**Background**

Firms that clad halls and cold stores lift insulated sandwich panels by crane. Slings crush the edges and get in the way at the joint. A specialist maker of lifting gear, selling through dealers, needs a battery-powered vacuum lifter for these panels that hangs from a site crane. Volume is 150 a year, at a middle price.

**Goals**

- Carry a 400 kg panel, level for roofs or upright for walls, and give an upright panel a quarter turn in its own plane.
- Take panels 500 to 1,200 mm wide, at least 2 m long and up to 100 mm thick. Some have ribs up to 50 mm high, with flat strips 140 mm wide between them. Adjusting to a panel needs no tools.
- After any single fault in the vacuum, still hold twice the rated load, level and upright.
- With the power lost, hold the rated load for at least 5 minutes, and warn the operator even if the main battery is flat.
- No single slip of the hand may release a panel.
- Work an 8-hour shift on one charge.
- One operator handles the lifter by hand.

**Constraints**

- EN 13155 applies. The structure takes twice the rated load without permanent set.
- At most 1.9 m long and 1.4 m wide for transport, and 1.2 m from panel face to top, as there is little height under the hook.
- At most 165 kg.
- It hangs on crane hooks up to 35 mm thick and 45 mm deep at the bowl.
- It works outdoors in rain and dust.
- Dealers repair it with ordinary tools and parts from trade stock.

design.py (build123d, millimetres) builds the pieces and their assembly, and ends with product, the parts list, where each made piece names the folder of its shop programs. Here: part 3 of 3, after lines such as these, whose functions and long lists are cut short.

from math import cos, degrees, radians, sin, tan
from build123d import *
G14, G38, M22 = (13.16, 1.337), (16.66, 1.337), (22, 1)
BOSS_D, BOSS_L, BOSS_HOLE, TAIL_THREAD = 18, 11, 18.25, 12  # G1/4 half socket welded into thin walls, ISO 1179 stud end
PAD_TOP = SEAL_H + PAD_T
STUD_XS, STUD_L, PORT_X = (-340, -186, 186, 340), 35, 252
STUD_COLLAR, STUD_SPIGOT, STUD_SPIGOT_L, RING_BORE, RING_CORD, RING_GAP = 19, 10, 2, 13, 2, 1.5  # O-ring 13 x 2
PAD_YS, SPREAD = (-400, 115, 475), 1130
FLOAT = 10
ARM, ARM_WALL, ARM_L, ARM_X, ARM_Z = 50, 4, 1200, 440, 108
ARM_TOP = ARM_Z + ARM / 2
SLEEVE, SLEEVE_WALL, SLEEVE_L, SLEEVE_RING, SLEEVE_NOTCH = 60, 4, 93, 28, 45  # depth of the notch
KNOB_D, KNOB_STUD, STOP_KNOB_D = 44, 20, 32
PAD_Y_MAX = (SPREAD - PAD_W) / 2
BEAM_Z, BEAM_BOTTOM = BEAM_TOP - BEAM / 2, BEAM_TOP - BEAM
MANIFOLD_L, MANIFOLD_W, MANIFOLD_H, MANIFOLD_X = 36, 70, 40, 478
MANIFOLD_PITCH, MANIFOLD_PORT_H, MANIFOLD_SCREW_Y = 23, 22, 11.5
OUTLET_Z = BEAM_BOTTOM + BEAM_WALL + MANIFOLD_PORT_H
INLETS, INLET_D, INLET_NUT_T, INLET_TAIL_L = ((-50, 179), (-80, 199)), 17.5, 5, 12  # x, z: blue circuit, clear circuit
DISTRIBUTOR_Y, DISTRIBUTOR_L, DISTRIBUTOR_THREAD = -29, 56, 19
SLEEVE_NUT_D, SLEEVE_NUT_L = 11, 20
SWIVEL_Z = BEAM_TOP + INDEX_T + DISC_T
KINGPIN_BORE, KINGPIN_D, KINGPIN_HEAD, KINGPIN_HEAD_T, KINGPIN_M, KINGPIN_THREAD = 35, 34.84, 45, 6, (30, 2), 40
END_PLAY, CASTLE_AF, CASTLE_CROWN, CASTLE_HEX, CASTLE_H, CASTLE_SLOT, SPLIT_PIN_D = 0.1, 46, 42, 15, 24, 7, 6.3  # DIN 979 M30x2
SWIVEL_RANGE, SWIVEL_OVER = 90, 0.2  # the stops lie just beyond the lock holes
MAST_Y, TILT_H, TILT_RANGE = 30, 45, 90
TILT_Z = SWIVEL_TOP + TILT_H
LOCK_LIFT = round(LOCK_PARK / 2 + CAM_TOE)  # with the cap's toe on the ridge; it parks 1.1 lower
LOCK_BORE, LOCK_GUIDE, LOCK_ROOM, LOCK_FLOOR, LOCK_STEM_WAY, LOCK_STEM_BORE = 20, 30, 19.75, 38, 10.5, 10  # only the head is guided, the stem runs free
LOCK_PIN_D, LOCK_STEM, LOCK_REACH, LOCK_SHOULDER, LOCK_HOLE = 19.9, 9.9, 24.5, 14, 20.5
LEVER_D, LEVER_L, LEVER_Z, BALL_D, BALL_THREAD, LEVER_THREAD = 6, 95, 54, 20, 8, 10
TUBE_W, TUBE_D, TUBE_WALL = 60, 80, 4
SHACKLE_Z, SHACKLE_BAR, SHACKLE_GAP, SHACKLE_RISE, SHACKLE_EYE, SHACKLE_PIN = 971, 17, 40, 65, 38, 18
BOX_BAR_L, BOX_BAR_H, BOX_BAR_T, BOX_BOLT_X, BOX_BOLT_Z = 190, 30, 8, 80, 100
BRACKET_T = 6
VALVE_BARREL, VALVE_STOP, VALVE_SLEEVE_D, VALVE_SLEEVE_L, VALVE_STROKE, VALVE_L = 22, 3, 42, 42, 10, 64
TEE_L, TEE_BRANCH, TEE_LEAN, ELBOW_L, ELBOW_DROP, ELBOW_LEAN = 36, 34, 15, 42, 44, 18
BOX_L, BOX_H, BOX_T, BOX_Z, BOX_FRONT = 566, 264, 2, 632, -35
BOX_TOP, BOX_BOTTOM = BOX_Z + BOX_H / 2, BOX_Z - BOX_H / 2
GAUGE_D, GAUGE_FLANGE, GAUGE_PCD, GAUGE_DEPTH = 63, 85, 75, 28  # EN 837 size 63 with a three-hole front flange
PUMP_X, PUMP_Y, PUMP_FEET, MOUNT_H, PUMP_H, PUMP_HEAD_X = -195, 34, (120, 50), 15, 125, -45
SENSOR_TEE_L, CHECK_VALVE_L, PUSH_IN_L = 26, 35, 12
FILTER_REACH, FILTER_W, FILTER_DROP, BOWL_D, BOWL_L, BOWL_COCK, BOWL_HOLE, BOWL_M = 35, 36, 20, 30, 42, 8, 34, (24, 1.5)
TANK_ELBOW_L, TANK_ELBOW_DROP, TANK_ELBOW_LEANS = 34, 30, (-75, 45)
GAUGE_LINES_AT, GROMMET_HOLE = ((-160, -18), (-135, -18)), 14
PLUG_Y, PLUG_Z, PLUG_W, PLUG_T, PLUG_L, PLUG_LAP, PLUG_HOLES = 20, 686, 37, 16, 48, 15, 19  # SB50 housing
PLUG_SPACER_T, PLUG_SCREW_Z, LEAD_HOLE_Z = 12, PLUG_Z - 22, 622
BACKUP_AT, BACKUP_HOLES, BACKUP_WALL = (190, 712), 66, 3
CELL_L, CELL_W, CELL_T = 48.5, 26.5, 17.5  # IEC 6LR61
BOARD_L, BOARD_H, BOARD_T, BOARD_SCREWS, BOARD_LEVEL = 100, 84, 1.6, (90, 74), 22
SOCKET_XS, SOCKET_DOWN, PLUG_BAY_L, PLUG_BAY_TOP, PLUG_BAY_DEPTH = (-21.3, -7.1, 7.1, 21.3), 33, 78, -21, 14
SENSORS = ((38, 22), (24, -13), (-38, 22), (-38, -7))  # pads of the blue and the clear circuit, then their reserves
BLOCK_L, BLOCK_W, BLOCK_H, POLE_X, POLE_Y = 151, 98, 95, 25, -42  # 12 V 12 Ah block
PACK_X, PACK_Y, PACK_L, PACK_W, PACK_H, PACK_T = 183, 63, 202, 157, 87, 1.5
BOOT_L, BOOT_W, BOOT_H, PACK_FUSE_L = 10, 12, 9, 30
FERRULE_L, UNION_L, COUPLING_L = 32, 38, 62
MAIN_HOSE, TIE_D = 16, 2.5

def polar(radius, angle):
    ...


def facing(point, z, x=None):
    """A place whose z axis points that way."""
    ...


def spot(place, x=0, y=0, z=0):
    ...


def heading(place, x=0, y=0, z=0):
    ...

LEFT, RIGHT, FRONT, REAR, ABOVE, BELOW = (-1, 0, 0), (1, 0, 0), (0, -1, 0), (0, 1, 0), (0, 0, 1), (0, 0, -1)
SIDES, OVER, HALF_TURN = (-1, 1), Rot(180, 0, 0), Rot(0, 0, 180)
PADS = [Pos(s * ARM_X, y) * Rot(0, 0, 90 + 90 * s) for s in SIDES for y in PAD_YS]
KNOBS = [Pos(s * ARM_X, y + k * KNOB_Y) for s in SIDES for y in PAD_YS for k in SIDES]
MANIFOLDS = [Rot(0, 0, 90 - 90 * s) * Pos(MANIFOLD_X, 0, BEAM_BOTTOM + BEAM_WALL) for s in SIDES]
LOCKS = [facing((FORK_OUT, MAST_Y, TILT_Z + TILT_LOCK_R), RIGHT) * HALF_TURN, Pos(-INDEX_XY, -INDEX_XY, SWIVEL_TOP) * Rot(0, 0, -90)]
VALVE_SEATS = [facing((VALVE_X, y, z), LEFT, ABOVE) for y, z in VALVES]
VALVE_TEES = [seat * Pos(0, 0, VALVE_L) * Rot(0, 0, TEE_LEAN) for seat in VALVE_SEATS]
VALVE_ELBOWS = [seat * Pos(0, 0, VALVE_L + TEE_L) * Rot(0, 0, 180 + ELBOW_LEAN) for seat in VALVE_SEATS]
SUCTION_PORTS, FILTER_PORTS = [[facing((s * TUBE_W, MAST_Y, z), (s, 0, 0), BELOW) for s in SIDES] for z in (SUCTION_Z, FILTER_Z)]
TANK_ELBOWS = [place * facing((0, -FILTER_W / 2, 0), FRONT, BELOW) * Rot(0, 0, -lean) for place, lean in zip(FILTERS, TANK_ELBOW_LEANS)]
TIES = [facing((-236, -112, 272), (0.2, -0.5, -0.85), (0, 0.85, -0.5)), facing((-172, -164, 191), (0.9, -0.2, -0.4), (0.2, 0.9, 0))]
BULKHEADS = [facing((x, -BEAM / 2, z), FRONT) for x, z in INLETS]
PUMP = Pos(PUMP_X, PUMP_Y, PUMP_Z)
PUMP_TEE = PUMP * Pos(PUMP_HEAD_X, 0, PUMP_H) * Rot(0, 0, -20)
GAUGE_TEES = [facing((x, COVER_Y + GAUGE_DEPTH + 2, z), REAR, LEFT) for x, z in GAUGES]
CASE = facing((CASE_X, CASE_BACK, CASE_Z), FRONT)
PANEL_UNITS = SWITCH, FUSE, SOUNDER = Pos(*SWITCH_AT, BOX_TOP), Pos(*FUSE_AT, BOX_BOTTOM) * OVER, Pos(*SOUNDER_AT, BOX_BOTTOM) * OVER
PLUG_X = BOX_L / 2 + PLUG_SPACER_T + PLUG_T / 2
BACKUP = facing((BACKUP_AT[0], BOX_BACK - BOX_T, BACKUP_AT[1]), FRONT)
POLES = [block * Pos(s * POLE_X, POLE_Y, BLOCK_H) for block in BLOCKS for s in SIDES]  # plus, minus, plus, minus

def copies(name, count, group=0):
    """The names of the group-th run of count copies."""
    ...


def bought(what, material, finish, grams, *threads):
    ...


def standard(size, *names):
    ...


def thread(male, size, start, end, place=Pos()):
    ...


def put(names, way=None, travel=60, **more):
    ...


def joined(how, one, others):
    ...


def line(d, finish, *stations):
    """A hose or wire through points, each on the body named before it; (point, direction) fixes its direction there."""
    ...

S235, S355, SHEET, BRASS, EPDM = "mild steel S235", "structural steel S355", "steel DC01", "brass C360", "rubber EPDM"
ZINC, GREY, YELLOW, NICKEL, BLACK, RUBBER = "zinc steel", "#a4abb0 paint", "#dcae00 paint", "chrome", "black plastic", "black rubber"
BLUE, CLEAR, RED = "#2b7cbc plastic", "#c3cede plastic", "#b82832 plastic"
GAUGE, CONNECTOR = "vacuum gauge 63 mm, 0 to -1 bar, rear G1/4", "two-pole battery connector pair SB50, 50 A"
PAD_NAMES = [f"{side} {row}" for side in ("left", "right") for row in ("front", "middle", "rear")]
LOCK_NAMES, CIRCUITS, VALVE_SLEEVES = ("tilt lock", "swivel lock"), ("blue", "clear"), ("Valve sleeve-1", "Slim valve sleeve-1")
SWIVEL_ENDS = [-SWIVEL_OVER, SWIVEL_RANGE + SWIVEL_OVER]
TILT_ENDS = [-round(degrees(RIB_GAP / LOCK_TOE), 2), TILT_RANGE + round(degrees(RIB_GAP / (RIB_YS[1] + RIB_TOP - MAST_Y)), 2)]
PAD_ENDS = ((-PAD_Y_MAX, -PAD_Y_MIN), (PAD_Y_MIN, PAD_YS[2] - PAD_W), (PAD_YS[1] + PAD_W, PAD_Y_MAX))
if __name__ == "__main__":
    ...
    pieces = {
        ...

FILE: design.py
        "Filter": bought("vacuum filter G1/4, head of a water trap", "aluminium", "aluminium", 90, thread(True, G14, 0, -9),
                         thread(False, BOWL_M, FILTER_DROP, FILTER_DROP - 10, facing((0, 0, FILTER_REACH), RIGHT)),
                         *[thread(False, G14, FILTER_W / 2, FILTER_W / 2 - 11.5, facing((0, 0, FILTER_REACH), way)) for way in (FRONT, REAR)]),
        "Filter bowl": bought("water trap bowl with 40 micron element, seal and drain cock", "PC", CLEAR, 25, thread(True, BOWL_M, 0, -9)),
        "Port screen": bought("wire mesh disc 18 mm, 0.2 mm mesh", "stainless steel 304", "stainless steel", 0.3),
        "Hose union": bought("hose tail with union nut and crimp ferrule on a G1/4 stud", BRASS, NICKEL, 50, thread(True, G14, 0, -TAIL_THREAD)),
        "Grease nipple": bought("grease nipple DIN 71412 A M6", "steel", ZINC, 3, thread(True, (6, 1), 0, -5.5)),
        "Pump": bought("oil-free diaphragm vacuum pump 12 V 60 W, 30 l/min", "aluminium", "aluminium", 2100, thread(False, G14, PUMP_H, PUMP_H - 12, Pos(PUMP_HEAD_X, 0))),
        "Inlet tee": bought("male run tee G1/4, 8 mm push-in", BRASS, NICKEL, 45, thread(True, G14, 0, -9)),
        "Rubber mount": bought("rubber mount 15 x 15 with two M4 studs", "rubber NR", RUBBER, 7, thread(True, (4, 0.7), 0, -10), thread(True, (4, 0.7), MOUNT_H, MOUNT_H + 10)),
        "Main switch": bought("two-pole latching push switch 22 mm, 12 V 15 A, IP65", "PA6", BLACK, 30, thread(True, M22, 0, -14)),
        "Fuse holder": bought("panel fuse holder with 10 A fuse", "PA6", BLACK, 30, thread(True, M22, 0, -14)),
        "Sounder": bought("panel buzzer 22 mm, 12 V 0.4 W, 90 dB", "PA6", BLACK, 20, thread(True, M22, 0, -14)),
        "Panel nut": bought("panel nut M22x1", BRASS, NICKEL, 4, thread(False, M22, 0, 3)),
        "Grommet": bought("rubber grommet for a 14 mm hole", EPDM, RUBBER, 1),
        "Button cap": bought("sealing key cap for a 6 mm tactile button", "silicone", "white plastic", 1),
        "Lamp lens": bought("panel lens for a 5.5 mm hole", "PC", "clear", 0.1),
        "Terminal boot": bought("insulated flag receptacle 6.3 x 0.8", "PA6", BLACK, 2),
        "Pack fuse": bought("push-on holder with 15 A blade fuse", "PA6", BLACK, 8),
        "Backup holder": bought("clip-in battery holder with contacts and leads", "PA6", BLACK, 14),
        "Backup battery": bought("alkaline 9 V block 6LR61", "steel", "black paint", 46),
        "Supply socket": bought(CONNECTOR, "PC", RED, 40),
        "Supply plug": bought(CONNECTOR, "PC", RED, 40),
        "Battery": bought("sealed lead-acid battery 12 V 12 Ah", "ABS", RED, 3750),
        "Gauge case": bought(GAUGE, "stainless steel 304", "stainless steel", 130, thread(True, G14, -GAUGE_DEPTH, -GAUGE_DEPTH - 12)),
        "Gauge dial": bought(GAUGE, "aluminium", "white paint", 6),
        "Gauge needle": bought(GAUGE, "aluminium", "#1c2f66 paint", 1),
        "Gauge window": bought(GAUGE, "PC", "clear", 6),
        "Gauge tee": bought("female twin banjo G1/4, push-in", BRASS, NICKEL, 50, thread(False, G14, 0, 11)),
        "Coupling": bought("quick coupling G1/4 with hose plug and clip", BRASS, NICKEL, 100, thread(True, G14, 0, -9)),
        "Distributor": bought("bulkhead hose tee G3/8", BRASS, NICKEL, 90, thread(True, G38, 0, DISTRIBUTOR_THREAD)),
        "Bulkhead nut": bought("pipe lock nut G3/8", BRASS, NICKEL, 8, thread(False, G38, 0, INLET_NUT_T)),
        "Inlet tail": bought("push-lock hose barb with swivel nut G3/8", BRASS, NICKEL, 16, thread(False, G38, 0, 10)),
        **{name: bought("socket pipe plug G1/4", BRASS, NICKEL, 9, thread(True, G14, 0, -10)) for name in ("Drain plug", "Filter plug")},
        **{name: bought("weld-in half socket G1/4", S235, finish, 10, thread(False, G14, 0, BOSS_L)) for name, finish in (("Tank socket", GREY), ("Pad socket", ZINC))},
        **{name: bought("hose tail G1/4 with crimp ferrule", BRASS, NICKEL, 35, thread(True, G14, 0, -TAIL_THREAD)) for name in ("Manifold tail", "Pad tail")},
        "Port washer": bought("sealing washer G1/4", "PA6", BLACK, 1),
        "Clamp knob": bought("lobed knob 44 with M10x20 stud", "steel", BLACK, 45, thread(True, (10, 1.5), 0, -KNOB_STUD)),
        "Stop knob": bought("lobed knob 32 with M6x12 stud and locking patch", "steel", BLACK, 15, thread(True, (6, 1), 0, -12)),
        "Ball knob": bought("ball knob DIN 319 E, 20 mm, with M6 steel bush", "bakelite", BLACK, 8, thread(False, (LEVER_D, 1), 0, BALL_THREAD + 2)),
        "Grip": bought("handlebar grip for 22 mm tube", "rubber", RUBBER, 60),
        **{name: bought("hexagon weld nut M10", S235, ZINC, 11, thread(False, (10, 1.5), 0, 8)) for name in ("Weld nut", "Collar nut")},
        "Stop nut": bought("hexagon weld nut M6", S235, ZINC, 3, thread(False, (6, 1), 0, 6)),
        "Handle nut": bought("round coupling nut M8, 11 x 20", S235, ZINC, 8, thread(False, (8, 1.25), 0, SLEEVE_NUT_L)),

        "Kingpin nut": bought("low castle nut DIN 979 M30x2", "steel", ZINC, 170, thread(False, KINGPIN_M, 0, CASTLE_H)),
        "Split pin": {**bought("split pin ISO 1234 6.3x50", "steel", ZINC, 13), "set": True},
        "Collar washer": bought("wedge-locking washer pair for M10, wide", "steel", ZINC, 4),
        "Cover washer": bought("large washer ISO 7093 for M6", "steel", ZINC, 3),
        "Strap washer": bought("shoulder washer for M4", "steel", ZINC, 1),
        **standard("ISO4017 M8x12", "Box bolt"),
        **standard("ISO4017 M8x16", "Handle bolt"),
        **standard("ISO4017 M10x20", "Collar bolt"),
        **standard("ISO7045 M3x10", "Backup screw", "Gauge screw"),
        **standard("ISO7045 M3x35", "Socket screw"),
        **standard("ISO7045 M6x12", "Cover screw"),
        **standard("ISO10642 M5x16", "Manifold screw"),
        **standard("ISO4026 M6x6", "Blanking screw"),
        **standard("TAPPING 2.9x9.5", "Board screw", "Face screw", "Case screw"),
        **standard("ISO10511 M3", "Backup nut", "Socket nut", "Gauge nut"),
        **standard("ISO10511 M4", "Mount nut", "Strap nut"),
        **standard("ISO7040 M8", "Pad nut"),
        **standard("ISO7040 M16", "Tilt nut"),
        **standard("DIN137 M6", "Wave washer"),
        **standard("ISO7089 M16", "Tilt washer"),
        **standard(f"ORING {RING_BORE}x{RING_CORD}", "Stud ring"),
        **standard("ISO2338 12x22", "Stop peg"),
        **standard("STUD M4x12", "Strap stud"),
        **standard("STUD M6x16", "Pack stud"),
        **standard("DIN315 M6", "Wing nut"),
    }

    mast_weldment = ["Mast foot-1", "Mast cap-1", "Mast web-1", "Leg-1", "Lock leg-1", "Valve bracket-1", "Roof strip-1"]
    on_mast = {"Mast tube": 2, "Head plate": 2, "Lug": 2, "Box bar": 2, "Tilt bush": 2, "Valve body": 2, "Valve tail": 2, "Valve tee": 2, "Valve elbow": 2,
               "Tank elbow": 2, "Check valve": 2, "Filter": 2, "Chassis": 1, "Cover tab": 4, "Battery shelf": 1, "Box bolt": 4, "Pump": 1, "Inlet tee": 1,
               "Rubber mount": 4, "Mount nut": 8, "Main switch": 1, "Fuse holder": 1, "Sounder": 1, "Panel nut": 3, "Grommet": 3, "Backup battery": 1,
               "Backup holder": 1, "Backup screw": 2, "Backup nut": 2, "Plug spacer": 1, "Supply socket": 1, "Supply plug": 1, "Socket screw": 2, "Socket nut": 2, "Cover": 1,
               "Cover washer": 4, "Cover screw": 4, "Gauge case": 2, "Gauge dial": 2, "Gauge needle": 2, "Gauge window": 2, "Gauge screw": 6, "Gauge nut": 6,
               "Gauge tee": 2, "Controller case": 1, "Board": 1, "Controller face": 1, "Display pane": 1, "Board screw": 4, "Face screw": 4, "Case screw": 3,
               "Battery carrier": 1, "Battery": 2, "Battery strap": 1, "Strap stud": 2, "Strap washer": 2, "Strap nut": 2, "Pack stud": 2, "Wing nut": 2,
               "Wave washer": 2, "Terminal boot": 3, "Pack fuse": 1, "Button cap": 1, "Lamp lens": 2, "Tank socket": 4, "Drain plug": 2,
               "Tank lid": 2, "Tank floor": 2, "Sensor tee": 2, "Filter plug": 2, "Filter bowl": 2, "Roof seal": 1, "Cover seal": 1, "Case seal": 1, "Face seal": 1}
    on_swivel = {"Swivel plate": 1, "Swivel bush": 1, "Stop peg": 1, "Cheek": 1, "Inner cheek": 2, "Lock cheek": 1, "Stop rib": 4, "Tilt pin": 2, "Tilt washer": 2, "Tilt nut": 2,
                 "Lock body": 2, "Lock spring": 2, "Grease nipple": 1, "Wear disc": 1}
    on_frame = {"Beam": 1, "Index plate": 1, "Kingpin": 1, "Thrust washer": 1, "Kingpin nut": 1, "Manifold": 2, "Blanking screw": 2,
                "Manifold screw": 4, "Coupling": 4, "Hose union": 2, "Manifold tail": 4, "Distributor": 2, "Bulkhead nut": 2, "Handle foot": 1, "Handle arm": 1,
                "Handle post": 1, "Post cap": 1, "Handlebar": 1, "Grip": 2, "Handle bolt": 3, "Cross arm": 2, "Collar": 2, "Collar bolt": 2,
                "Collar washer": 2, "Stop knob": 4, "Stop nut": 4, "Inlet tail": 2, "Split pin": 1, "Collar nut": 2, "Handle nut": 3}
    on_pad = {"Carrier wall": 2, "Doubler": 1, "Pad plate": 1, "Pad seal": 1, "Retainer": 1, "Friction mat": 1, "Weld stud": 4, "Stud ring": 4, "Pad nut": 4,
              "Pad socket": 1, "Port screen": 1, "Port washer": 1, "Pad tail": 1}
    listed = lambda counts, group=0: [copy for name, count in counts.items() for copy in copies(name, count, group)]
    bodies = {"shackle": ["Shackle-1", "Shackle pin-1"], "mast": mast_weldment + listed(on_mast), "head": listed(on_swivel), "frame": listed(on_frame)}

    # Steel frames are MAG welded; each reserve's lid and floor and all sockets are welded tight all round, and the seam between the tubes fills their grooves
    # Pipe threads and blanking screws go in with sealant, screws without a lock nut or lock washer with threadlocker; neither is listed
    joins = [
        *[join for tube in copies("Mast tube", 2) for join in joined("weld", tube, ["Mast foot-1", "Mast cap-1", *copies("Head plate", 2), *copies("Box bar", 2)])],
        ["Mast tube-1", "Mast tube-2", "weld"], ["Leg-1", "Valve bracket-1", "weld"], *[[f"Mast tube-{k % 2 + 1}", f"Tank socket-{k + 1}", "weld"] for k in range(4)],
        *[join for n in (1, 2) for join in joined("weld", f"Mast tube-{n}", [f"Tank lid-{n}", f"Tank floor-{n}", "Roof strip-1"])],
        ["Roof seal-1", "Chassis-1", "glue"], ["Cover seal-1", "Cover-1", "glue"],
        *joined("weld", "Mast foot-1", ["Leg-1", "Lock leg-1", "Mast web-1"]), *joined("weld", "Mast web-1", ["Leg-1", "Lock leg-1"]),
        *joined("weld", "Mast cap-1", copies("Lug", 2)), *joined("weld", "Head plate-1", copies("Lug", 2)),
        ["Tilt bush-1", "Leg-1", "press"], ["Tilt bush-2", "Lock leg-1", "press"],
        *joined("weld", "Chassis-1", [*copies("Cover tab", 4), "Battery shelf-1"]),
        *joined("press", "Battery carrier-1", copies("Strap stud", 2) + copies("Pack stud", 2)),  # self-clinching
        *joined("glue", "Controller face-1", ["Display pane-1", *copies("Lamp lens", 2)]), ["Backup battery-1", "Backup holder-1", "clamp"],
        *joined("press", "Battery-1", copies("Terminal boot", 2)), *joined("press", "Battery-2", ["Terminal boot-3", "Pack fuse-1"]),  # pushed on, gripping by sprung contacts
        ["Supply plug-1", "Supply socket-1", "snap"],
        *[[f"Gauge {a}-{n}", f"Gauge {b}-{n}", how] for n in (1, 2) for a, b, how in (("window", "case", "crimp"), ("dial", "case", "crimp"), ("needle", "dial", "press"))],
        *joined("weld", "Swivel plate-1", ["Cheek-1", *copies("Inner cheek", 2), "Lock cheek-1", *copies("Stop rib", 4), "Lock body-2", "Stop peg-1"]), ["Lock cheek-1", "Lock body-1", "weld"],
        ["Swivel plate-1", "Swivel bush-1", "press"],
        *joined("weld", "Beam-1", ["Index plate-1", "Kingpin-1", *copies("Collar nut", 2), *copies("Handle nut", 3)]),
        ["Handle foot-1", "Handle arm-1", "weld"], *joined("weld", "Handle post-1", ["Handle arm-1", "Post cap-1", "Handlebar-1"]),
        *joined("press", "Handlebar-1", copies("Grip", 2)),
        *[join for k in (0, 1) for join in joined("weld", f"Cross arm-{k + 1}", [f"Collar-{k + 1}", *copies("Stop nut", 2, k)])],
    ]
    joints = [
        {"name": "swing", "type": "hinge", "on": "shackle", "moves": "mast", "at": [0, MAST_Y, SHACKLE_Z], "axis": RIGHT, "slack": True, "holds_by": "load"},
        {"name": "tilt", "type": "hinge", "on": "mast", "moves": "head", "at": [0, MAST_Y, TILT_Z], "axis": RIGHT, "range": TILT_ENDS,
         "after": {"tilt lock.turn": 180}, "holds_by": ["Lock pin-1", "Lock leg-1"]},
        {"name": "swivel", "type": "hinge", "on": "head", "moves": "frame", "at": [0, 0, SWIVEL_Z], "axis": BELOW, "range": SWIVEL_ENDS,
         "after": {"swivel lock.turn": 180}, "holds_by": ["Lock pin-2", "Index plate-1"]},
    ]
    stops = [{"joint": "tilt", "at": TILT_ENDS[0], "between": ["Lock leg-1", "Stop rib-2"]}, {"joint": "tilt", "at": TILT_ENDS[1], "between": ["Leg-1", "Stop rib-3"]},
             *[{"joint": "swivel", "at": at, "between": ["Stop peg-1", "Index plate-1"]} for at in SWIVEL_ENDS]]
    followers, springs, pad_groups = [], [], []
    for k, (name, lock) in enumerate(zip(LOCK_NAMES, LOCKS)):
        bodies[name] = listed({"Lock pin": 1, "Lock cap": 1, "Lock lever": 1, "Ball knob": 1}, k)
        joints.append({"name": name, "type": "turn-slide", "on": "head", "moves": name, "at": spot(lock), "axis": heading(lock, z=-1),
                       "range": {"slide": [-LOCK_LIFT, 0], "turn": [0, 180]}})
        followers.append({"joint": f"{name}.slide", "between": [f"Lock cap-{k + 1}", f"Lock body-{k + 1}"], "toward": 1})
        springs.append({"copy": f"Lock spring-{k + 1}", "from": [name, spot(lock, z=LOCK_SHOULDER)], "to": ["head", spot(lock, z=LOCK_FLOOR)]})
    for k, (circuit, seat, slider) in enumerate(zip(CIRCUITS, VALVE_SEATS, VALVE_SLEEVES)):  # the load is let go only when both sleeves are slid out
        bodies[f"{circuit} sleeve"] = [slider]
        joints.append({"name": f"{circuit} valve", "type": "slide", "on": "mast", "moves": f"{circuit} sleeve", "at": spot(seat), "axis": LEFT,
                       "range": [0, VALVE_STROKE], "holds_by": [slider, f"Valve body-{k + 1}"]})
        stops += [{"joint": f"{circuit} valve", "at": at, "between": [slider, f"Valve body-{k + 1}"]} for at in (0, VALVE_STROKE)]
    for k, (name, pad) in enumerate(zip(PAD_NAMES, PADS)):
        n, (side, row) = k + 1, divmod(k, 3)
        arm, walls, knobs = f"Cross arm-{side + 1}", copies("Carrier wall", 2, k), copies("Clamp knob", 2, k)
        front_wall, rear_wall = walls if side else walls[::-1]
        bodies[f"{name} carrier"], bodies[f"{name} pad"] = [f"Carrier sleeve-{n}", f"Sleeve liner-{n}", *copies("Weld nut", 2, k)], listed(on_pad, k)
        joins += [*joined("weld", f"Carrier sleeve-{n}", copies("Weld nut", 2, k)), *joined("weld", f"Doubler-{n}", walls), [*walls, "weld"],
                  *joined("weld", f"Retainer-{n}", copies("Weld stud", 4, k)), [f"Pad socket-{n}", f"Pad plate-{n}", "weld"],
                  *joined("glue", f"Retainer-{n}", [f"Friction mat-{n}", f"Port screen-{n}"]), [f"Pad seal-{n}", f"Pad plate-{n}", "glue"],
                  [f"Sleeve liner-{n}", f"Carrier sleeve-{n}", "glue"]]
        travel = [y - PAD_YS[row] for y in PAD_ENDS[row]]
        joints += [{"name": f"{name} slide", "type": "slide", "on": "frame", "moves": f"{name} carrier", "at": spot(pad, z=ARM_Z), "axis": REAR, "range": travel,
                    "after": {f"{name} clamp {j}": 180 for j in (1, 2)}, "holds_by": [knobs[0], arm]},
                   {"name": f"{name} float", "type": "slide", "on": f"{name} carrier", "moves": f"{name} pad", "at": spot(pad, z=ARM_Z), "axis": ABOVE,
                    "range": [0, FLOAT], "holds_by": "load"}]
        for j, knob in enumerate(knobs):
            bodies[f"{name} knob {j + 1}"] = [knob]
            joints.append({"name": f"{name} clamp {j + 1}", "type": "screw", "on": f"{name} carrier", "moves": f"{name} knob {j + 1}",
                           "at": spot(KNOBS[2 * k + j], z=ARM_TOP), "axis": ABOVE, "pitch": 1.5, "range": [0, 360]})
        meets = (([front_wall, f"Stop knob-{2 * side + 1}"], [knobs[1], f"Collar-{side + 1}"]),
                 ([knobs[0], f"Collar-{side + 1}"], [f"Pad plate-{n}", f"Pad plate-{n + 1}"]),
                 ([f"Pad plate-{n}", f"Pad plate-{n - 1}"], [rear_wall, f"Stop knob-{2 * side + 2}"]))[row]
        stops += [{"joint": f"{name} slide", "at": at, "between": pair} for at, pair in zip(travel, meets)]
        stops += [{"joint": f"{name} float", "at": at, "between": [front_wall, arm]} for at in (0, FLOAT)]
        pad_groups += [
            {"group": f"{name} sleeve", "steps": [put(f"Carrier sleeve-{n}"), put(copies("Weld nut", 2, k), ABOVE), put(f"Sleeve liner-{n}", path=[[0, 0, 5], [0, -SLEEVE_L - 5, 0]])]},
            {"group": f"{name} bracket", "steps": [put(f"Doubler-{n}"), *[put(wall, ABOVE, 150) for wall in walls]]},
            {"group": f"{name} plate", "steps": [put(f"Pad plate-{n}"), put(f"Pad socket-{n}", BELOW), put(f"Pad seal-{n}", BELOW)]},
            {"group": f"{name} pad", "steps": [
                put(f"Retainer-{n}"), put(copies("Weld stud", 4, k), ABOVE), put([f"Friction mat-{n}", f"Port screen-{n}"], BELOW),
                put(copies("Stud ring", 4, k), ABOVE), put(f"@{name} plate", ABOVE),
                put(f"@{name} bracket", ABOVE), put(copies("Pad nut", 4, k), ABOVE), put(f"Port washer-{n}", ABOVE), put(f"Pad tail-{n}", ABOVE),
                put(f"@{name} sleeve", ABOVE, 100)]},
        ]

    tilt_lock_steps, swivel_lock_steps = [
        [put(f"Lock spring-{n}", heading(lock, z=-1)), put(f"Lock pin-{n}", heading(lock, z=-1), 90), put(f"Lock cap-{n}", heading(lock, z=1)),
         put(f"Lock lever-{n}", heading(lock, y=1), 32), put(f"Ball knob-{n}", heading(lock, y=1), 12)] for n, lock in enumerate(LOCKS, 1)]
    # Each weldment is plated or painted before anything else is fitted to it; hoses and wires go in with their fittings
    order = [
        put("Beam-1"), put("Kingpin-1", BELOW, 180), put("Index plate-1", ABOVE, 80),
        put("Collar nut-1", LEFT, 80), put("Collar nut-2", RIGHT, 80), put(copies("Handle nut", 3), FRONT),
        *[step for k, s in enumerate(SIDES) for step in (
            {"group": f"manifold {k + 1}", "steps": [
                put(f"Manifold-{k + 1}"), put(f"Blanking screw-{k + 1}", (0, -s, 0)), *[put(copy, (s, 0, 0)) for copy in copies("Coupling", 2, k)],
                put(f"Hose union-{k + 1}", (s, 0, 0)), put(copies("Manifold tail", 2, k), (-s, 0, 0))]},
            put(f"@manifold {k + 1}", (s, 0, 0), 100))],
        *[put(tee, REAR, 100) for tee in copies("Distributor", 2)],
        put(copies("Bulkhead nut", 2), FRONT), put(copies("Inlet tail", 2), FRONT),
        put(copies("Manifold screw", 4), BELOW),
        {"group": "head", "steps": [
            put("Swivel plate-1"), put(["Cheek-1", *copies("Inner cheek", 2), "Lock cheek-1"], ABOVE), put(copies("Stop rib", 4), ABOVE), put("Lock body-1", RIGHT), put("Lock body-2", ABOVE),
            put("Stop peg-1", ABOVE), put("Swivel bush-1", ABOVE), put("Grease nipple-1", ABOVE), *swivel_lock_steps]},
        put("Wear disc-1", ABOVE, 80), put("@head", ABOVE, 80), put("Thrust washer-1", ABOVE, 150), put("Kingpin nut-1", ABOVE, 150),
        *[{"group": f"reserve {n}", "steps": [
            put(f"Mast tube-{n}"), put(f"Tank floor-{n}", BELOW), put(f"Tank lid-{n}", ABOVE), put([f"Tank socket-{n}", f"Tank socket-{n + 2}"], (s, 0, 0))]}
          for n, s in enumerate(SIDES, 1)],
        {"group": "mast", "steps": [
            put("@reserve 1"), put("@reserve 2", RIGHT), put("Mast foot-1", BELOW), put("Mast cap-1", ABOVE), put("Head plate-1", FRONT), put("Head plate-2", REAR),
            put(copies("Lug", 2), ABOVE, 80), put(copies("Box bar", 2), REAR), put("Mast web-1", BELOW), put("Leg-1", LEFT), put("Lock leg-1", RIGHT),
            put("Valve bracket-1", LEFT), put("Roof strip-1", FRONT),
            put("Tilt bush-1", LEFT), put("Tilt bush-2", RIGHT), put(copies("Drain plug", 2), BELOW)]},
        put("@mast", ABOVE, 150),
        *[step for n, s in enumerate(SIDES, 1) for step in (
            put(f"Tilt pin-{n}", (s, 0, 0), 70), put(f"Tilt washer-{n}", (-s, 0, 0), 30), put(f"Tilt nut-{n}", (-s, 0, 0), 26),
            put([f"Sensor tee-{n}", f"Filter-{n}"], (s, 0, 0)), put(f"Check valve-{n}", (s, 0, 0)), put(f"Filter plug-{n}", REAR, 14),
            put([f"Valve body-{n}", VALVE_SLEEVES[n - 1]], LEFT), put(f"Valve tail-{n}", RIGHT, 20), put(f"Valve tee-{n}", LEFT), put(f"Valve elbow-{n}", LEFT))],
        put("Split pin-1", FRONT), *tilt_lock_steps, put(copies("Tank elbow", 2), FRONT),
        {"group": "box", "steps": [
            put("Chassis-1"), put(copies("Cover tab", 4), FRONT), put("Battery shelf-1", REAR), put("Roof seal-1", BELOW, 20),
            put(copies("Grommet", 2), BELOW), put("Grommet-3", RIGHT), put("Main switch-1", ABOVE), put(["Fuse holder-1", "Sounder-1"], BELOW),
            put("Panel nut-1", BELOW, 40), put(["Panel nut-2", "Panel nut-3"], ABOVE, 50),
            {"group": "pump", "steps": [put("Pump-1"), put(copies("Rubber mount", 4), BELOW), put(copies("Mount nut", 4), ABOVE, 9), put("Inlet tee-1", ABOVE)]},
            put("@pump", path=[[0, 0, 30], [20, 0, 0], [0, -150, 0]]), put(copies("Mount nut", 4, 1), BELOW),
            put("Backup holder-1", FRONT, 130), put(copies("Backup screw", 2), REAR), put([*copies("Backup nut", 2), "Backup battery-1"], FRONT, 130),
            put("Plug spacer-1", RIGHT), put("Supply socket-1", RIGHT), put(copies("Socket screw", 2), RIGHT), put(copies("Socket nut", 2), LEFT)]},
        put("@box", REAR, 150), put(copies("Box bolt", 4), REAR), put(copies("Filter bowl", 2), BELOW),
        {"group": "cover", "steps": [
            put("Controller case-1"), put("Board-1", FRONT), put(copies("Board screw", 4), FRONT),
            {"group": "face", "steps": [put("Controller face-1"), put(["Display pane-1", "Button cap-1"], REAR), put(copies("Lamp lens", 2), FRONT)]},
            put(["Face seal-1", "Case seal-1"], FRONT), put("@face", FRONT), put(copies("Face screw", 4), FRONT),
            put("Cover-1", FRONT), put("Cover seal-1", REAR), put(copies("Case screw", 3), FRONT),
            *[put(listed({"Gauge case": 1, "Gauge dial": 1, "Gauge needle": 1, "Gauge window": 1}, k), FRONT) for k in (0, 1)],
            put(copies("Gauge screw", 6), FRONT), put(copies("Gauge nut", 6), REAR), put(copies("Gauge tee", 2), REAR)]},
        put("@cover", FRONT, 120), put(copies("Cover washer", 4), FRONT), put(copies("Cover screw", 4), FRONT),
        {"group": "battery pack", "steps": [
            put("Battery carrier-1"), put(copies("Pack stud", 2), ABOVE, 110), put("Strap stud-1", RIGHT), put("Strap stud-2", LEFT),
            *[put(block, ABOVE, 110) for block in copies("Battery", 2)], put([*copies("Terminal boot", 3), "Pack fuse-1"], ABOVE),
            put("Battery strap-1", in_place="wound"),  # laid over the blocks and buttoned onto its studs
            *[put(f"{name}-{n}", (s, 0, 0)) for n, s in enumerate(SIDES, 1) for name in ("Strap washer", "Strap nut")]]},
        put("@battery pack", ABOVE), put(copies("Wave washer", 2), BELOW), put(copies("Wing nut", 2), BELOW), put("Supply plug-1", ABOVE, 30),
        {"group": "handle", "steps": [
            put("Handle arm-1"), put("Handle foot-1", REAR), put("Handle post-1", FRONT), put("Handlebar-1", RIGHT, 260), put("Post cap-1", ABOVE),
            put("Grip-1", LEFT, 120), put("Grip-2", RIGHT, 120)]},
        put("@handle", FRONT, 150), put(copies("Handle bolt", 3), FRONT, 150),
        put("Shackle-1", ABOVE, 80), put("Shackle pin-1", LEFT, 90),
        *[step for n, s in enumerate(SIDES, 1) for step in (
            {"group": f"arm {n}", "steps": [put(f"Cross arm-{n}"), put(f"Collar-{n}", ABOVE), put(f"Stop nut-{2 * n - 1}", FRONT), put(f"Stop nut-{2 * n}", REAR)]},
            put(f"@arm {n}", (s, 0, 0), 170))],
        put(copies("Collar washer", 2), ABOVE), put(copies("Collar bolt", 2), ABOVE),
        *pad_groups,
        *[put(f"@{name} pad", FRONT if k % 3 == 0 else REAR, ARM_L / 2) for k, name in enumerate(PAD_NAMES)],
        put(copies("Clamp knob", 12), ABOVE), put(copies("Stop knob", 4), ABOVE),
    ]

    tail_x, coupling_x, inner_x = MANIFOLD_X + MANIFOLD_L / 2 + UNION_L, MANIFOLD_X + MANIFOLD_L / 2 + COUPLING_L, MANIFOLD_X - MANIFOLD_L / 2 - FERRULE_L
    pad_port = lambda k: (f"{PAD_NAMES[k]} pad", (spot(PADS[k], PORT_X, z=PAD_TOP + 2 + FERRULE_L), BELOW))
    mouth = lambda place, x, z, way=1: (spot(place, x, z=z), heading(place, x=way))
    tab = lambda place, side, depth, way, y=0: (spot(place, 5 * side, y, -depth), way)
    socket = lambda k, side: [(spot(CASE, SOCKET_XS[k] + 2.54 * side, -SOCKET_DOWN, z), FRONT) for z in (-4, BOARD_LEVEL - 9)]
    sensor = lambda k: [(spot(CASE, *SENSORS[k], z), FRONT) for z in (-2, BOARD_LEVEL - 9)]
    bight = lambda x, z: [((x - 20, 68, z), RIGHT), ((x, 48, z), FRONT), ((x - 20, 28, z), LEFT)]  # slack to draw the cover 100 forward and unplug it
    sag = [((69, 30, 588), BELOW), (80, 21, 574), ((90, 12, 588), ABOVE), ((90, 12, 604), ABOVE)]  # the same slack in the right reserve's sensor tube
    past_mast = lambda z, way: [((s * way[0] * (TUBE_W + 2), behind, z), way) for s in SIDES]
    pole = lambda k, x, y, way: (spot(POLES[k], x, y, BOOT_H / 2), way)
    inlet = lambda k: (spot(BULKHEADS[k], z=INLET_NUT_T + INLET_TAIL_L), REAR)
    tied = lambda k, side: (spot(TIES[k], side * MAIN_HOSE / 2), heading(TIES[k], z=1))
    tie_loop = lambda k: [(spot(TIES[k], x + side * MAIN_HOSE / 2, y), heading(TIES[k], -y / abs(x + y), x / abs(x + y)))
                          for side, angle in ((1, 90), (-1, 90), (-1, 180), (-1, 270), (1, 270), (1, 0), (1, 90)) for x, y in [polar((MAIN_HOSE + TIE_D) / 2, angle)]]
    plug_end = lambda side, end: ((PLUG_X, PLUG_Y + 8 * side, PLUG_Z + end * (PLUG_L - PLUG_LAP / 2)), BELOW)
    behind = MAST_Y + TUBE_D / 2 + BOX_BAR_T / 2
    # Air, each circuit: three pads with screens, manifolds, distributor, gauge tee, slide valve, filter with water trap, 1.6 l reserve, sensor tee, check valve, pump
    # The pump runs from -0.75 to -0.8 bar on the reserves' sensors. The alarm sounds when a reserve is weaker than -0.7, or one circuit alone is released
    # 12 V rail: two 12 Ah blocks in parallel, 15 A pack fuse, plug, 10 A fuse, main switch, board J1; 5.3 A with the pump on, in 1.5 mm2 wire
    # 5 V rail: the board's regulator, 0.1 A, fed from the 12 V rail or from the 9 V alarm battery, wired straight to J4; the main switch's second pole is spare
    # With the main switch off the board sleeps, reads the pads' sensors every 2 s and stays on while they hold vacuum
    # The board measures the alarm battery under a test load at switch-on, at each Test and every minute, and warns when it is weak or missing
    # Pump 5 A: relay K1, J2. Sounder 30 mA: transistor Q2, J3. Vacuum sensors, on the board: U3 and U4 piped to the gauges, U6 and U7 to the reserves
    # The left pad hoses lie flat, no higher than the clamp knobs, so that box and battery pack pass over them when the upright frame swivels
    cables = [
        line(12, CLEAR, "frame", ((-coupling_x, 0, OUTLET_Z), LEFT), (-655, -32, 134), (-706, -130, 104), (-608, -228, 116), (-447, -285, 152), (-300, -340, 160), (-215, -385, 124), *pad_port(0)),
        line(12, BLUE, "frame", ((-coupling_x, -MANIFOLD_PITCH, OUTLET_Z), LEFT), (-638, -6, 162), (-695, 82, 158), (-668, 222, 158), (-522, 310, 158),
             "left middle carrier", (-350, 280, 160), (-218, 160, 138), *pad_port(1)),
        line(12, CLEAR, "frame", ((-tail_x, MANIFOLD_PITCH, OUTLET_Z), LEFT), (-580, 78, 168), (-556, 220, 173),
             "left rear carrier", (-524, 420, 173), (-468, 545, 172), (-380, 590, 172), (-275, 592, 170), (-206, 528, 146), *pad_port(2)),
        line(12, BLUE, "frame", ((tail_x, -MANIFOLD_PITCH, OUTLET_Z), RIGHT), (584, -62, 152), (590, -180, 116), (520, -250, 134), (394, -300, 154), (276, -350, 155), (206, -388, 118), *pad_port(3)),
        line(12, CLEAR, "frame", ((coupling_x, MANIFOLD_PITCH, OUTLET_Z), RIGHT), (608, 26, 160), (657, 78, 157), (600, 134, 175), (397, 124, 231), (250, 115, 196), *pad_port(4)),
        line(12, BLUE, "frame", ((coupling_x, 0, OUTLET_Z), RIGHT), (612, 2, 166), (650, 52, 176), (582, 135, 202), (464, 250, 221), (329, 370, 209), (228, 450, 150), *pad_port(5)),
        *[line(MAIN_HOSE, colour, "mast", mouth(VALVE_ELBOWS[k], ELBOW_DROP, ELBOW_L), tied(0, side), "frame", tied(1, side), bend, inlet(k))
          for k, (colour, side, bend) in enumerate(zip((BLUE, CLEAR), SIDES, ((-88, -156, 178), (-108, -138, 186))))],
        *[line(12, colour, "frame", ((x + s * DISTRIBUTOR_L / 2, DISTRIBUTOR_Y, z), (s, 0, 0)), *[((30, DISTRIBUTOR_Y, z), RIGHT)] * (s > 0),
               *[((s * along, k * MANIFOLD_PITCH, BEAM_Z + up), (s, 0, 0)) for along, up in ((210, -30), (325, 28), (inner_x, OUTLET_Z - BEAM_Z))])
          for colour, (x, z), k in zip((BLUE, CLEAR), INLETS, SIDES) for s in SIDES],  # they go in on the manifolds, which stay loose until the distributors are connected
        line(12, BLUE, "mast", mouth(TANK_ELBOWS[0], TANK_ELBOW_DROP, TANK_ELBOW_L), ((-9, -26, 484), BELOW), (spot(VALVE_SEATS[0], z=-BRACKET_T - 26), LEFT)),
        line(12, CLEAR, "mast", mouth(TANK_ELBOWS[1], TANK_ELBOW_DROP, TANK_ELBOW_L), ((TUBE_W / 2, -26, 475), BELOW), (spot(VALVE_SEATS[1], z=-BRACKET_T - 26), LEFT)),
        line(8, BLUE, "mast", (spot(SUCTION_PORTS[0], z=SENSOR_TEE_L + CHECK_VALVE_L + PUSH_IN_L), LEFT), mouth(PUMP_TEE, 18, 38, -1)),
        line(8, CLEAR, "mast", (spot(SUCTION_PORTS[1], z=SENSOR_TEE_L + CHECK_VALVE_L + PUSH_IN_L), RIGHT), (168, 4, 721), ((133, -22, 744), LEFT), ((-80, -22, 744), LEFT), (-205, 22, 742), (spot(PUMP_TEE, z=58), BELOW)),
        *[line(6, colour, "mast", mouth(tee, TEE_BRANCH, TEE_L / 2), ((x, y, BOX_BOTTOM), ABOVE), (-104, -15, z - 30), (-90, 46, z), *past_mast(z, RIGHT), slack, mouth(gauge, 18, 42, -1))
          for colour, tee, (x, y), z, slack, gauge in zip((BLUE, CLEAR), VALVE_TEES, GAUGE_LINES_AT, (625, 605), ((135, 58, 592), (120, 44, 625)), GAUGE_TEES)],
        *[line(4, colour, "mast", mouth(gauge, 18, 28), *sensor(k)) for k, (colour, gauge) in enumerate(zip((BLUE, CLEAR), GAUGE_TEES))],
        line(4, BLUE, "mast", mouth(SUCTION_PORTS[0], 20, 9), (-82, 60, 640), *past_mast(634, RIGHT), (100, 58, 648), *bight(150, 655), *sensor(2)),
        line(4, CLEAR, "mast", mouth(SUCTION_PORTS[1], 20, 9), *sag, *sensor(3)),
        line(5, RUBBER, "mast", pole(0, 0, BOOT_W / 2, (0.7, 0.7, 0)), (PACK_X - POLE_X, 44, 870), pole(2, -10, BOOT_W / 2, (0.7, -0.7, 0))),
        line(5, RUBBER, "mast", pole(1, 0, -BOOT_W / 2, (0.7, -0.7, 0)), (PACK_X + POLE_X, -2, 870), pole(3, 0, -BOOT_W / 2, (0.7, 0.7, 0))),
        line(5, RUBBER, "mast", (spot(POLES[2], 8, z=BOOT_H), (0.5, 0, 0.87)), (250, 30, 897), (291, 30, 873), (307, 28, 802), plug_end(1, 1)),
        line(5, RUBBER, "mast", pole(3, BOOT_L / 2, 0, RIGHT), (290, 16, 864), (301, 12, 829), plug_end(-1, 1)),
        line(2.4, RED, "mast", plug_end(1, -1), ((BOX_L / 2 + 3, PLUG_Y + 1.5, LEAD_HOLE_Z), LEFT), ((200, 45, LEAD_HOLE_Z), LEFT), tab(FUSE, 1, 44, BELOW)),
        line(2.4, RUBBER, "mast", plug_end(-1, -1), ((BOX_L / 2 + 3, PLUG_Y - 1.5, LEAD_HOLE_Z), LEFT), ((160, 66, LEAD_HOLE_Z), LEFT), *socket(1, 1)),
        line(2.4, RED, "mast", tab(FUSE, -1, 44, ABOVE), (105, 62, 630), *past_mast(660, LEFT), tab(SWITCH, 1, 34, ABOVE, -4)),
        line(2.4, RED, "mast", tab(SWITCH, -1, 34, BELOW, -4), *past_mast(645, RIGHT), *bight(185, 606), *socket(1, -1)),
        *[line(2.4, colour, "mast", (spot(PUMP, PUMP_HEAD_X + 125, 15, 70 + 3 * s), RIGHT), *past_mast(587 + 3 * s, RIGHT), *bight(170, 575 + 3 * s), *socket(0, s))
          for colour, s in zip((RED, RUBBER), SIDES)],
        *[line(2, colour, "mast", tab(SOUNDER, s, 34, ABOVE), (190 + 5 * s, 50, 556), ((160, 70, 582 + 2 * s), LEFT), *socket(2, s)) for colour, s in zip((RED, RUBBER), SIDES)],
        line(2, RED, "mast", (spot(BACKUP, -18, -CELL_W / 2 - BACKUP_WALL, 10), BELOW), ((170, 73, 640), BELOW), *bight(205, 612), *socket(3, -1)),
        line(2, RUBBER, "mast", (spot(BACKUP, 18, -CELL_W / 2 - BACKUP_WALL, 10), BELOW), *bight(255, 640), *socket(3, 1)),
        *[line(TIE_D, "white plastic", body, *tie_loop(k)) for k, body in enumerate(("mast", "frame"))],
    ]

    slides = lambda front, middle, rear: {f"{name} slide": (front, middle, rear)[k % 3] for k, name in enumerate(PAD_NAMES)}
    clamps = lambda turn: {f"{name} clamp {j}": turn for name in PAD_NAMES for j in (1, 2)}
    valves = lambda out: {f"{circuit} valve": out for circuit in CIRCUITS}
    product = {
        "name": "Six-pad battery vacuum panel lifter, 400 kg",
        "yearly": 150,
        "pieces": pieces, "bodies": bodies, "joins": joins, "joints": joints, "stops": stops, "followers": followers, "springs": springs,
        "cables": cables, "order": order,
        "drives": [],  # crane and operator move every axis
        "stands": False, "mounted": ["Shackle-1"],
        "tools": [{"on": "Beam-1", "at": [0, 0, 0], "payload_kg": 400}],
        "carries": [{"on": copies("Pad plate", 6), "newtons": 3924}],
        "show": [{"move": {**clamps(180), **valves(VALVE_STROKE)}, "seconds": 0.5},
                 {"move": slides(-PAD_Y_MAX - PAD_YS[0], 40, PAD_Y_MAX - PAD_YS[2]), "seconds": 1},
                 {"move": {**clamps(0), **valves(0), "tilt lock.turn": 180}, "seconds": 0.5},
                 {"move": {"tilt": TILT_RANGE}, "seconds": 2},
                 {"move": {"tilt lock.turn": 0, "swivel lock.turn": 180}, "seconds": 0.5},
                 {"move": {"swivel": SWIVEL_RANGE}, "seconds": 2},
                 {"move": {"swivel lock.turn": 0, **valves(VALVE_STROKE)}, "seconds": 0.5}],
        "spec": {"grams": 134000, "size": [1680, ARM_L, None], "volts": 12, "watts": 64,
                 # the passages of the made pieces; hoses and the bought valves lie between them
                 "flows": [*[{"of": "air", "bar": -0.7, "in": spot(inlet_port, z=-BOSS_L - 5), "out": spot(suction, z=-BOSS_L - 5), "bore": 6} for inlet_port, suction in zip(FILTER_PORTS, SUCTION_PORTS)],
                           *[{"of": "air", "bar": -0.7, "in": spot(block, 3, 0, MANIFOLD_PORT_H), "out": spot(block, -3, -MANIFOLD_PITCH, MANIFOLD_PORT_H), "bore": 4} for block in MANIFOLDS]]},
    }
